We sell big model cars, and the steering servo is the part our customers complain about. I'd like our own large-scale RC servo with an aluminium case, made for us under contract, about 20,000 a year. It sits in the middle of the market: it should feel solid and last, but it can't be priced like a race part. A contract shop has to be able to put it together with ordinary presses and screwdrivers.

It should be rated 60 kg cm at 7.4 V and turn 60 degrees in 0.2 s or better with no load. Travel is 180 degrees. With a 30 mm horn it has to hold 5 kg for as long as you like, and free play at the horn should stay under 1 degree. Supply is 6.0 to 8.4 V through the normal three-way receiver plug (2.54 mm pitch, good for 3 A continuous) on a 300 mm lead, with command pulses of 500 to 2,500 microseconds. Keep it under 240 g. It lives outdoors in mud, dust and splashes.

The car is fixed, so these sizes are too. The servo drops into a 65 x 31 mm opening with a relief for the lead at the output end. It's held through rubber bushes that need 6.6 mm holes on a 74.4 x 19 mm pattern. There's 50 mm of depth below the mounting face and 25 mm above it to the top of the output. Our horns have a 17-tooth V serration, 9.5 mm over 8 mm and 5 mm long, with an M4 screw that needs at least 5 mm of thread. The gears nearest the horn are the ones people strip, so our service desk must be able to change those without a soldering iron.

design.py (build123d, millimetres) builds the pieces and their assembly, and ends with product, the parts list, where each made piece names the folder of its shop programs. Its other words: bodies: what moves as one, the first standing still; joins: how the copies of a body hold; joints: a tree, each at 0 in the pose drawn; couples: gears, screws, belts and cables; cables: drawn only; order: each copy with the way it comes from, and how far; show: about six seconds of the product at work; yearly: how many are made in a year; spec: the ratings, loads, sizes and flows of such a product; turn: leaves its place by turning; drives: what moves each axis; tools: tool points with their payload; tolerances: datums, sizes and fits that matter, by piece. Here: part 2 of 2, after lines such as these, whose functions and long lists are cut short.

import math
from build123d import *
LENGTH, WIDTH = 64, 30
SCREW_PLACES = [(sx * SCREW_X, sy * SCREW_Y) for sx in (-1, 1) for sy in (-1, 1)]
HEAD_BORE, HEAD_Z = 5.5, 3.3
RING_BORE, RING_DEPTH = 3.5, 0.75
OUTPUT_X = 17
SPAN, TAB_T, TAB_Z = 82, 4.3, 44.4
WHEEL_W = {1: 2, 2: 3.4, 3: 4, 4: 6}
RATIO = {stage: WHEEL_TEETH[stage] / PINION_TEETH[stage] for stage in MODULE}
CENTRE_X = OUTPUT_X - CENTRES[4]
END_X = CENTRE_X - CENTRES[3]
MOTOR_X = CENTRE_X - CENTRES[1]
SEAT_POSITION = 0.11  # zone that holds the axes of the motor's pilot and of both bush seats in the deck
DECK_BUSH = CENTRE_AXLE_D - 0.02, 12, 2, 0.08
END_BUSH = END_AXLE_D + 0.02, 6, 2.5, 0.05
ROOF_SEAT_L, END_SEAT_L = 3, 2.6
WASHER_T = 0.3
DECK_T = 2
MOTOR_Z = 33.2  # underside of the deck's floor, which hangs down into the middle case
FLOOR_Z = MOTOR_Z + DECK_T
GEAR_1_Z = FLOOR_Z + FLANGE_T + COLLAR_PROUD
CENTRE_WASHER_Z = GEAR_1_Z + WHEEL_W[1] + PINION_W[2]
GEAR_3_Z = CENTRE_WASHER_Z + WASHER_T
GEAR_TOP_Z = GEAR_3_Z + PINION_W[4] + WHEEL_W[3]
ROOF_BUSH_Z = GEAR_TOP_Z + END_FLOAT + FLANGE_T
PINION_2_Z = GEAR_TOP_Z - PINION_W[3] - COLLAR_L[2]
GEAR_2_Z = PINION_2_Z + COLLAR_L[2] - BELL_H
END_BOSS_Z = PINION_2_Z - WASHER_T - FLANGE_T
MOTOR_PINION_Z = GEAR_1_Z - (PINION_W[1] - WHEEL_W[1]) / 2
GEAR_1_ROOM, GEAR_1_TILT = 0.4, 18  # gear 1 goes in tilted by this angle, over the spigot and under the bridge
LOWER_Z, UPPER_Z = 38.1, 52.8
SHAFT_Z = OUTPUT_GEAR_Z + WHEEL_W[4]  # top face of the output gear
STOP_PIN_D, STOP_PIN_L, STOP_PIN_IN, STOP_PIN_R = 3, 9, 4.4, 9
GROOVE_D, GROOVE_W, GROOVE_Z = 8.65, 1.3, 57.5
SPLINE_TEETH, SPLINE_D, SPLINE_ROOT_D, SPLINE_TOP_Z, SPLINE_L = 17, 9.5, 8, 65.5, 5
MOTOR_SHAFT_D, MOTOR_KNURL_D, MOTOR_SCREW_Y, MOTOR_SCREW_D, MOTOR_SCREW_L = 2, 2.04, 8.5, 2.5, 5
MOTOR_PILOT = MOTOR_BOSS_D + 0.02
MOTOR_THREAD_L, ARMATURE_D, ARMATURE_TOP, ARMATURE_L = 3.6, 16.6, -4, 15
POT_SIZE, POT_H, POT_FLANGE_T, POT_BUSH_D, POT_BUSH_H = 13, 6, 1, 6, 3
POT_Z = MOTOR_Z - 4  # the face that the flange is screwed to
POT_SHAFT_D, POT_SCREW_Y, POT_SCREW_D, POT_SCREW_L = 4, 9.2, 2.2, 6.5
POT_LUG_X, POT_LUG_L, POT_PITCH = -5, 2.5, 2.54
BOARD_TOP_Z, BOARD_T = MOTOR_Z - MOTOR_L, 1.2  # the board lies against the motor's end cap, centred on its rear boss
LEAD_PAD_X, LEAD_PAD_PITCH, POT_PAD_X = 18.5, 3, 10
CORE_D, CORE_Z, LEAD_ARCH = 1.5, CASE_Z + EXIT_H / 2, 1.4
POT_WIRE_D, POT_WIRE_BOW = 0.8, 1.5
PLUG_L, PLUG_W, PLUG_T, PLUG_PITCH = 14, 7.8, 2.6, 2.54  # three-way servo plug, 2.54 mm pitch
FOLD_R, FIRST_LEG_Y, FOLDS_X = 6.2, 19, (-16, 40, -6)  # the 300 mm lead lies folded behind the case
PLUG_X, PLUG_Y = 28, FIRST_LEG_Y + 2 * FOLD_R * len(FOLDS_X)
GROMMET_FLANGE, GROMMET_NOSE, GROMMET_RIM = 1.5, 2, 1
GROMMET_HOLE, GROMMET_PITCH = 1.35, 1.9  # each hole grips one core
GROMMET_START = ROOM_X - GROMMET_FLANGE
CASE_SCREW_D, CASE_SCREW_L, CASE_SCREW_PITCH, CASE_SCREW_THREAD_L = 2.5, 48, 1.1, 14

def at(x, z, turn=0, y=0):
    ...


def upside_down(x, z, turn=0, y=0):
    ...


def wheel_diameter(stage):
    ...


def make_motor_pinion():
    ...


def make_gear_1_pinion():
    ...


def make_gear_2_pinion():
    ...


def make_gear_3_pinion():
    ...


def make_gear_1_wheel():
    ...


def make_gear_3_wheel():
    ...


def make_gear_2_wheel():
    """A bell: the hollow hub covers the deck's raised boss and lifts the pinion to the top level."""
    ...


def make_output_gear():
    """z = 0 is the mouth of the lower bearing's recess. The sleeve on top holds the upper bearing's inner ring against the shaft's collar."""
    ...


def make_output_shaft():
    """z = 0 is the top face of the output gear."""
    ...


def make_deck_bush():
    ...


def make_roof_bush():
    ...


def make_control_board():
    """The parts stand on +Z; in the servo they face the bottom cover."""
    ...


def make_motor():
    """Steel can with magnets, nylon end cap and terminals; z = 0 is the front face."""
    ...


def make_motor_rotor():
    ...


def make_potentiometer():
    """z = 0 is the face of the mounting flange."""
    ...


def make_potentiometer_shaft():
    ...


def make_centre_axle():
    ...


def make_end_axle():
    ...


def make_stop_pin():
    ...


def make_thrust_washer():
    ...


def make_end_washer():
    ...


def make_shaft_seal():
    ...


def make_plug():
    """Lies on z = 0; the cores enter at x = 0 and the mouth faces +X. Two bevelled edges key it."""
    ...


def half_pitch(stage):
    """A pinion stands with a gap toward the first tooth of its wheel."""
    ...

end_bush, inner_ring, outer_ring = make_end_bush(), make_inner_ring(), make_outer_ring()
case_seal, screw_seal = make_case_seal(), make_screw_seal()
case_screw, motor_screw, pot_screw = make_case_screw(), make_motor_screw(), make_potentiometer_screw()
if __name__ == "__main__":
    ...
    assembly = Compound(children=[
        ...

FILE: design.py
        *[upside_down(x, HEAD_Z, y=y) * case_screw for x, y in SCREW_PLACES],  # Case screw
        *[at(x, HEAD_Z + RING_DEPTH / 2, y=y) * screw_seal for x, y in SCREW_PLACES],  # Screw seal
        at(MOTOR_X, MOTOR_Z) * make_motor(),  # Motor-1
        at(MOTOR_X, MOTOR_Z) * make_motor_rotor(),  # Motor rotor-1
        *[at(MOTOR_X, FLOOR_Z, y=side * MOTOR_SCREW_Y) * motor_screw for side in (-1, 1)],  # Motor screw
        at(MOTOR_X, MOTOR_PINION_Z, half_pitch(1)) * make_motor_pinion(),  # Motor pinion-1
        at(CENTRE_X, FLOOR_Z) * make_deck_bush(),  # Deck bush-1
        upside_down(CENTRE_X, ROOF_BUSH_Z) * make_roof_bush(),  # Roof bush-1
        at(END_X, END_BOSS_Z) * end_bush,  # End bush-1
        upside_down(END_X, ROOF_BUSH_Z) * end_bush,  # End bush-2
        at(CENTRE_X, MOTOR_Z) * make_centre_axle(),  # Centre axle-1
        at(END_X, END_BOSS_Z - END_SEAT_L) * make_end_axle(),  # End axle-1
        at(CENTRE_X, CENTRE_WASHER_Z) * make_thrust_washer(),  # Thrust washer-1
        at(END_X, PINION_2_Z - WASHER_T) * make_end_washer(),  # End washer-1
        at(CENTRE_X, GEAR_1_Z) * make_gear_1_wheel(),  # Gear 1 wheel-1
        upside_down(CENTRE_X, CENTRE_WASHER_Z, half_pitch(2)) * make_gear_1_pinion(),  # Gear 1 pinion-1
        at(END_X, GEAR_2_Z) * make_gear_2_wheel(),  # Gear 2 wheel-1
        upside_down(END_X, GEAR_TOP_Z, half_pitch(3)) * make_gear_2_pinion(),  # Gear 2 pinion-1
        at(CENTRE_X, GEAR_TOP_Z - WHEEL_W[3]) * make_gear_3_wheel(),  # Gear 3 wheel-1
        at(CENTRE_X, GEAR_3_Z, half_pitch(4)) * make_gear_3_pinion(),  # Gear 3 pinion-1
        at(OUTPUT_X, LOWER_Z) * make_output_gear(),  # Output gear-1
        at(OUTPUT_X, SHAFT_Z) * make_output_shaft(),  # Output shaft-1
        at(OUTPUT_X + STOP_PIN_R, SHAFT_Z - STOP_PIN_IN) * make_stop_pin(),  # Stop pin-1
        at(OUTPUT_X, LOWER_Z) * inner_ring,  # Lower inner ring-1
        at(OUTPUT_X, LOWER_Z) * outer_ring,  # Lower outer ring-1
        at(OUTPUT_X, UPPER_Z) * inner_ring,  # Upper inner ring-1
        at(OUTPUT_X, UPPER_Z) * outer_ring,  # Upper outer ring-1
        at(OUTPUT_X, GROOVE_Z + GROOVE_W / 2) * make_shaft_seal(),  # Shaft seal-1
        at(OUTPUT_X, POT_Z) * make_potentiometer(),  # Potentiometer-1
        at(OUTPUT_X, POT_Z) * make_potentiometer_shaft(),  # Potentiometer shaft-1
        *[upside_down(OUTPUT_X, POT_Z - POT_FLANGE_T, y=side * POT_SCREW_Y) * pot_screw for side in (-1, 1)],  # Potentiometer screw
        upside_down(0, BOARD_TOP_Z) * make_control_board(),  # Control board-1
        at(PLUG_X, 0, y=PLUG_Y) * make_plug(),  # Plug-1
    ])


# ---------------------------------------------------------------- product
def copies(name, count):
    return [f"{name}-{k + 1}" for k in range(count)]


def hinge(name, x, z):
    return {"name": name, "type": "hinge", "on": "case", "moves": name, "at": [x, 0, z], "axis": [0, 0, 1]}


def lead_core(k, finish):
    """One core of the lead, k = -1, 0, 1 across the grommet: from its pad, over an arch of slack, out of the case, and folded behind it to the plug."""
    y, lay = k * CORE_D, CORE_D / 2
    nose = LENGTH / 2 + GROMMET_NOSE
    points = [((LEAD_PAD_X, k * LEAD_PAD_PITCH, BOARD_TOP_Z), (0.55, 0, 0.85)),
              (((LEAD_PAD_X + GROMMET_START) / 2, k * (LEAD_PAD_PITCH + GROMMET_PITCH) / 2, CORE_Z + LEAD_ARCH), (1, -0.15 * k, 0)),
              ((GROMMET_START, k * GROMMET_PITCH, CORE_Z), (1, 0, 0)),
              ((nose, k * GROMMET_PITCH, CORE_Z), (1, 0, 0)),
              ((nose + FOLD_R - y, FOLD_R, CORE_Z - 3), (0, 1, -0.5)),
              ((nose + 2 * FOLD_R - FIRST_LEG_Y, FIRST_LEG_Y - y, lay), (-1, 0, 0))]
    for fold, x in enumerate(FOLDS_X):
        way, middle = (-1) ** (fold + 1), FIRST_LEG_Y + (2 * fold + 1) * FOLD_R
        radius = FOLD_R - way * y
        points += [((x, middle - radius, lay), (way, 0, 0)), ((x + way * radius, middle, lay), (0, 1, 0)), ((x, middle + radius, lay), (-way, 0, 0))]
    points += [((PLUG_X - 10, PLUG_Y + y, lay), (1, 0, 0)), ((PLUG_X, PLUG_Y + k * PLUG_PITCH, PLUG_T / 2), (1, 0, 0))]
    return {"d": CORE_D, "finish": finish, "through": [["case", list(place), list(way)] for place, way in points]}


def pot_wire(k, finish):
    """From a lug down to its pad, with a bow of slack."""
    x, z = OUTPUT_X + POT_LUG_X, POT_Z - POT_H - POT_LUG_L
    places = [(x, z), (x + POT_WIRE_BOW, (z + BOARD_TOP_Z) / 2), (POT_PAD_X, BOARD_TOP_Z)]
    return {"d": POT_WIRE_D, "finish": finish, "through": [["case", [px, k * POT_PITCH, pz], [0, 0, -1]] for px, pz in places]}


PLASTIC = {"material": "PA6-GF30", "finish": "#1e2024 plastic"}
BRASS = {"material": "brass C360", "finish": "brass"}
BRONZE = {"material": "phosphor bronze", "finish": "bronze"}  # hard-drawn bar
GEAR_STEEL = {"material": "case-hardening steel 16MnCr5", "finish": "blackened steel"}
RUBBER = {"material": "rubber NBR", "finish": "black rubber"}
PIN_STEEL = {"material": "hardened steel, 60 HRC", "finish": "ground steel"}
# The motor takes 2.3 A at its rated torque, and 9.2 A for the seconds of a stall.
# Its end cap must insulate: the board's pads and vias lie on it.
MOTOR = "brushed DC motor 24 x 27, 7.4 V, rated 17 W, 13200 rpm, stall 42 mN m, knurled 2 mm shaft, moulded nylon end cap"
POTENTIOMETER = "servo potentiometer 13 mm, 5k linear, 220 deg, split shaft with two flats"
BEARING = "ball bearing 689 (618/9) 9 x 17 x 4, open, static rating 665 N"
# 42 mN m x 223 x 0.63 efficiency at 7.4 V; a quarter of that without a pause
STALL_TORQUE, RATED_TORQUE, SPEED, TRAVEL = 5.9, 1.5, 353, 90

product = {
    "name": "Large-scale RC servo with aluminium middle case",
    "yearly": 20000,
    "pieces": {
        "Gear housing": {"folder": "gear_housing", **PLASTIC},
        "Deck": {"folder": "deck", **PLASTIC},
        "Middle case": {"folder": "middle_case", "material": "aluminium 6063-T6", "finish": "#cb5a32 anodised aluminium"},
        "Bottom cover": {"folder": "bottom_cover", **PLASTIC},
        "Grommet": {"folder": "grommet", **RUBBER},
        "Motor pinion": {"folder": "motor_pinion", "material": "alloy steel 42CrMo4", "finish": "steel"},
        "Gear 1 wheel": {"folder": "gear_1_wheel", **BRONZE},
        "Gear 1 pinion": {"folder": "gear_1_pinion", **GEAR_STEEL},
        "Gear 2 wheel": {"folder": "gear_2_wheel", **BRONZE},
        "Gear 2 pinion": {"folder": "gear_2_pinion", **GEAR_STEEL},
        "Gear 3 wheel": {"folder": "gear_3_wheel", **GEAR_STEEL},
        "Gear 3 pinion": {"folder": "gear_3_pinion", **GEAR_STEEL},
        "Output gear": {"folder": "output_gear", **GEAR_STEEL},
        "Output shaft": {"folder": "output_shaft", **BRASS},
        "Deck bush": {"folder": "deck_bush", **BRASS},
        "Roof bush": {"folder": "roof_bush", **BRASS},
        "End bush": {"folder": "end_bush", **BRASS},
        "Control board": {"folder": "control_board", "material": "FR4", "finish": "green plastic"},
        "Motor": {"bought": MOTOR, "material": "steel", "finish": "zinc steel", "grams": 29,
                  "threads": [{"male": False, "d": MOTOR_SCREW_D, "pitch": 0.45, "from": [0, side * MOTOR_SCREW_Y, 0], "to": [0, side * MOTOR_SCREW_Y, -MOTOR_THREAD_L]} for side in (-1, 1)]},
        "Motor rotor": {"bought": MOTOR, "material": "steel", "finish": "steel", "grams": 16},
        "Potentiometer": {"bought": POTENTIOMETER, "material": "PBT", "finish": "black plastic", "grams": 2},
        "Potentiometer shaft": {"bought": POTENTIOMETER, "material": "acetal (POM)", "finish": "black plastic", "grams": 0.5},
        "Upper inner ring": {"bought": BEARING, "material": "bearing steel 100Cr6", "finish": "steel", "grams": 1.2},
        "Upper outer ring": {"bought": BEARING, "material": "bearing steel 100Cr6", "finish": "steel", "grams": 2.3},
        "Lower inner ring": {"bought": BEARING, "material": "bearing steel 100Cr6", "finish": "steel", "grams": 1.2},
        "Lower outer ring": {"bought": BEARING, "material": "bearing steel 100Cr6", "finish": "steel", "grams": 2.3},
        "Centre axle": {"bought": "hardened dowel pin 4 m6 x 22, steel, ISO 8734", **PIN_STEEL, "grams": 2.2},
        "End axle": {"bought": "hardened dowel pin 3 m6 x 14, steel, ISO 8734", **PIN_STEEL, "grams": 0.8},
        "Stop pin": {"bought": "hardened dowel pin 3 m6 x 9, steel", **PIN_STEEL, "grams": 0.5},
        "Thrust washer": {"bought": "shim ring 4 x 8 x 0.3, steel, DIN 988", "material": "steel strip, cold rolled", "finish": "steel", "grams": 0.09},
        "End washer": {"bought": "shim ring 3 x 6 x 0.3, steel, DIN 988", "material": "steel strip, cold rolled", "finish": "steel", "grams": 0.05},
        "Case screw": {"bought": "thread-forming screw for plastics 2.5 x 48, low pan head 5.3, cross recess", "material": "steel", "finish": "zinc steel", "grams": 1.7,
                       "threads": [{"male": True, "d": CASE_SCREW_D, "pitch": -CASE_SCREW_PITCH, "from": [0, 0, CASE_SCREW_THREAD_L - CASE_SCREW_L], "to": [0, 0, -CASE_SCREW_L]}]},
        "Motor screw": {"bought": "ISO7045 M2.5x5"},  # bought with a locking patch on the thread
        "Potentiometer screw": {"bought": "TAPPING 2.2x6.5"},
        "Case seal": {"bought": "O-ring 47 x 0.8 NBR, 50 Shore A", **RUBBER, "grams": 0.1},
        "Housing seal": {"bought": "O-ring 48 x 0.8 NBR, 50 Shore A", **RUBBER, "grams": 0.1},
        "Shaft seal": {"bought": "ORING 8.5x1", **RUBBER},
        "Screw seal": {"bought": "ORING 2.5x0.6", **RUBBER},
        "Plug": {"bought": "JR plug for supply and signal, 3 contacts at 2.54 mm, keyed, on a 300 mm lead of 3 x 20 AWG", "material": "PA6", "finish": "black plastic", "grams": 0.6},
    },
    "bodies": {
        "case": ["Deck-1"],
        "output": ["Output shaft-1", "Output gear-1", "Stop pin-1", "Upper inner ring-1", "Lower outer ring-1", "Shaft seal-1", "Potentiometer shaft-1"],
        "gear 3": ["Gear 3 wheel-1", "Gear 3 pinion-1"],
        "gear 2": ["Gear 2 wheel-1", "Gear 2 pinion-1"],
        "gear 1": ["Gear 1 wheel-1", "Gear 1 pinion-1"],
        "rotor": ["Motor rotor-1", "Motor pinion-1"],
    },
    "joins": [
        ["Motor pinion-1", "Motor rotor-1", "press"],
        *[[f"Gear {gear} wheel-1", f"Gear {gear} pinion-1", "press"] for gear in (1, 2, 3)],
        ["Output shaft-1", "Output gear-1", "press"],
        ["Stop pin-1", "Output gear-1", "glue"],
        ["Lower outer ring-1", "Output gear-1", "press"],
        ["Upper inner ring-1", "Output shaft-1", "press"],
        *[[bush_copy, "Deck-1", "press"] for bush_copy in ("Deck bush-1", "End bush-1")],
        *[[bush_copy, "Gear housing-1", "press"] for bush_copy in ("Roof bush-1", "End bush-2")],
        ["Centre axle-1", "Deck bush-1", "press"],
        ["Control board-1", "Motor-1", "solder"],
    ],
    "joints": [
        {**hinge("output", OUTPUT_X, SHAFT_Z), "range": [-TRAVEL, TRAVEL]},  # the controller's range; the stop pin meets its lugs at STOP_ANGLE
        hinge("gear 3", CENTRE_X, GEAR_3_Z),
        hinge("gear 2", END_X, PINION_2_Z),
        hinge("gear 1", CENTRE_X, GEAR_1_Z),
        hinge("rotor", MOTOR_X, MOTOR_Z),
    ],
    "couples": [
        {"follows": "gear 3", "drive": "output", "ratio": -RATIO[4], "between": ["Gear 3 pinion-1", "Output gear-1"]},
        {"follows": "gear 2", "drive": "gear 3", "ratio": -RATIO[3], "between": ["Gear 2 pinion-1", "Gear 3 wheel-1"]},
        {"follows": "gear 1", "drive": "gear 2", "ratio": -RATIO[2], "between": ["Gear 1 pinion-1", "Gear 2 wheel-1"]},
        {"follows": "rotor", "drive": "gear 1", "ratio": -RATIO[1], "between": ["Motor pinion-1", "Gear 1 wheel-1"]},
    ],
    "drives": [{"joint": "output", "by": ["Motor-1", "Motor rotor-1"], "rated": RATED_TORQUE, "peak": STALL_TORQUE, "speed": SPEED, "brake": False}],
    # The payload is what a 30 mm horn holds without a pause; the horn is left out
    "tools": [{"on": "Output shaft-1", "at": [OUTPUT_X, 0, SPLINE_TOP_Z], "payload_kg": 5}],
    # Rails: VIN, 6.0 to 8.4 V and 10.4 A at stall, from the receiver by the red and brown cores to J1; VBAT is VIN behind the shunt R11;
    #        +5V, 30 mA, from regulator U2 to the controller U1, the current amplifier U3, the thermistor and the potentiometer.
    # Motor: H-bridge Q1 to Q4 (20 V, 35 A each); its two terminals are soldered through the board at M1.
    # Potentiometer: three wires to the holes of RV1, the wiper to the controller's ADC.
    # Current: R11 and U3 give the ADC 0.1 V an ampere. Heat: thermistor R12 lies beside a brush terminal, between two transistors.
    # Plug: its contacts bear 3 A without a pause and the stall current for seconds only.
    # The firmware closes the position loop, caps the current at 9.2 A and its mean over 10 s at 3 A, and rests the motor above 80 C; it is not written here
    # Command: pulses of 500 to 2500 us by the orange core to J1. No brake, fan or stop button: the drive stops with its supply.
    "cables": [
        lead_core(-1, "orange plastic"), lead_core(0, "red plastic"), lead_core(1, "brown plastic"),
        pot_wire(-1, "red plastic"), pot_wire(0, "yellow plastic"), pot_wire(1, "black plastic"),
    ],
    "tolerances": {"Deck": {"features": [
        {"at": [MOTOR_X, 0, MOTOR_Z + DECK_T / 2], "d": MOTOR_PILOT, "position": SEAT_POSITION},
        {"at": [CENTRE_X, 0, MOTOR_Z + DECK_T / 2], "d": DECK_BUSH[1], "position": SEAT_POSITION},
        {"at": [END_X, 0, END_BOSS_Z - END_SEAT_L / 2], "d": END_BUSH[1], "position": SEAT_POSITION},
    ]}},
    "order": [
        {"put": ["Deck-1"]},
        {"put": ["Deck bush-1", "End bush-1"], "from": [0, 0, 1], "travel": 12},
        *[{"group": f"gear {gear}", "steps": [{"put": [f"Gear {gear} pinion-1"]}, {"put": [f"Gear {gear} wheel-1"], "from": [0, 0, side], "travel": 12}]}
          for gear, side in ((1, -1), (2, -1), (3, 1))],
        {"put": ["@gear 1"], "turn": {"at": [CENTRE_X - wheel_diameter(1) / 2, 0, GEAR_1_Z], "axis": [0, -1, 0], "angle": GEAR_1_TILT},
         "path": [[4, 0, 1.3], [0, 0, 15]]},
        # With the bare deck on an anvil, the centre axle is pressed through gear 1 into its bush.
        {"put": ["Centre axle-1", "End axle-1"], "from": [0, 0, 1], "travel": 14},
        {"group": "motor", "steps": [{"put": ["Motor-1", "Motor rotor-1"]}, {"put": ["Motor pinion-1"], "from": [0, 0, 1], "travel": 5}]},
        {"put": ["@motor"], "from": [0, 0, -1], "travel": 12},
        {"put": copies("Motor screw", 2), "from": [0, 0, 1], "travel": 25},
        {"put": ["Potentiometer-1", "Potentiometer shaft-1"], "from": [0, 0, -1], "travel": 45},
        {"put": copies("Potentiometer screw", 2), "from": [0, 0, -1], "travel": 35},
        # The board comes with lead, grommet and plug on it. Held against the motor's end cap, it is soldered to motor and potentiometer in the open.
        {"put": ["Control board-1"], "from": [0, 0, -1], "travel": 8},
        # Seal and middle case pass over plug, grommet and board; the grommet is then pushed up into its notch.
        {"put": ["Case seal-2"], "from": [0, 0, -1], "travel": 35},
        {"put": ["Middle case-1"], "from": [0, 0, -1], "travel": 35},
        {"put": ["Grommet-1"], "from": [0, 0, -1], "travel": 8},
        {"put": ["Plug-1"], "from": [0, 0, -1], "travel": 10},
        {"group": "cover", "steps": [{"put": ["Bottom cover-1"]}, {"put": ["Case seal-1"], "from": [0, 0, 1], "travel": 8}]},
        {"put": ["@cover"], "from": [0, 0, -1], "travel": 10},
        {"put": ["End washer-1"], "from": [0, 0, 1], "travel": 14},
        {"put": ["@gear 2"], "from": [0, 0, 1], "travel": 20},
        {"put": ["Thrust washer-1"], "from": [0, 0, 1], "travel": 16},
        # Every press is made on the bench, on the ring that it fits and against a solid anvil: none goes through the balls.
        {"group": "shaft", "steps": [
            {"put": ["Output shaft-1"]},
            {"put": ["Upper inner ring-1", "Upper outer ring-1"], "from": [0, 0, -1], "travel": 16},
            {"put": ["Shaft seal-1"], "from": [0, 0, 1], "travel": 10}]},
        {"group": "output", "steps": [
            {"put": ["Output gear-1"]},
            {"put": ["Stop pin-1"], "from": [0, 0, 1], "travel": 12},
            {"put": ["@shaft"], "from": [0, 0, 1], "travel": 12},
            {"put": ["Lower outer ring-1", "Lower inner ring-1"], "from": [0, 0, -1], "travel": 6}]},
        # Gear 3 reaches under the upper bearing, so the two go down together, with potentiometer and stop pin at mid-travel.
        {"group": "last stage", "steps": [{"put": ["@output"]}, {"put": ["@gear 3"], "from": [-1, 0, 0], "travel": 12}]},
        {"put": ["@last stage"], "from": [0, 0, 1], "travel": 25},
        # Teeth, axles, bearings and shaft seal are greased before the housing goes on
        {"put": ["Housing seal-1"], "from": [0, 0, 1], "travel": 30},
        {"group": "housing", "steps": [{"put": ["Gear housing-1"]}, {"put": ["Roof bush-1", "End bush-2"], "from": [0, 0, -1], "travel": 20}]},
        {"put": ["@housing"], "from": [0, 0, 1], "travel": 30},
        {"put": copies("Screw seal", 4), "from": [0, 0, -1], "travel": 6},
        # Each screw is tightened to 250 N, which is 20 MPa under its head.
        {"put": copies("Case screw", 4), "from": [0, 0, -1], "travel": 55},
    ],
    "show": [
        {"move": {"output": TRAVEL}, "seconds": 1.2},
        {"move": {"output": -TRAVEL}, "seconds": 2},
        {"move": {"output": 30}, "seconds": 1.2},
        {"move": {"output": -30}, "seconds": 0.8},
        {"move": {"output": 0}, "seconds": 0.8},
    ],
    "spec": {
        "grams": 200,
        "size": [SPAN, None, SPLINE_TOP_Z],
        "volts": 7.4,
        "mates": [["Output shaft-1", "M4"]],
        "loads": [{"joint": "output", "newton_metres": STALL_TORQUE},
                  {"on": "Output shaft-1", "newtons": 196, "way": [0, 1, 0], "at": [OUTPUT_X, 0, SPLINE_TOP_Z - SPLINE_L / 2]}],  # a 30 mm horn at stall
    },
}
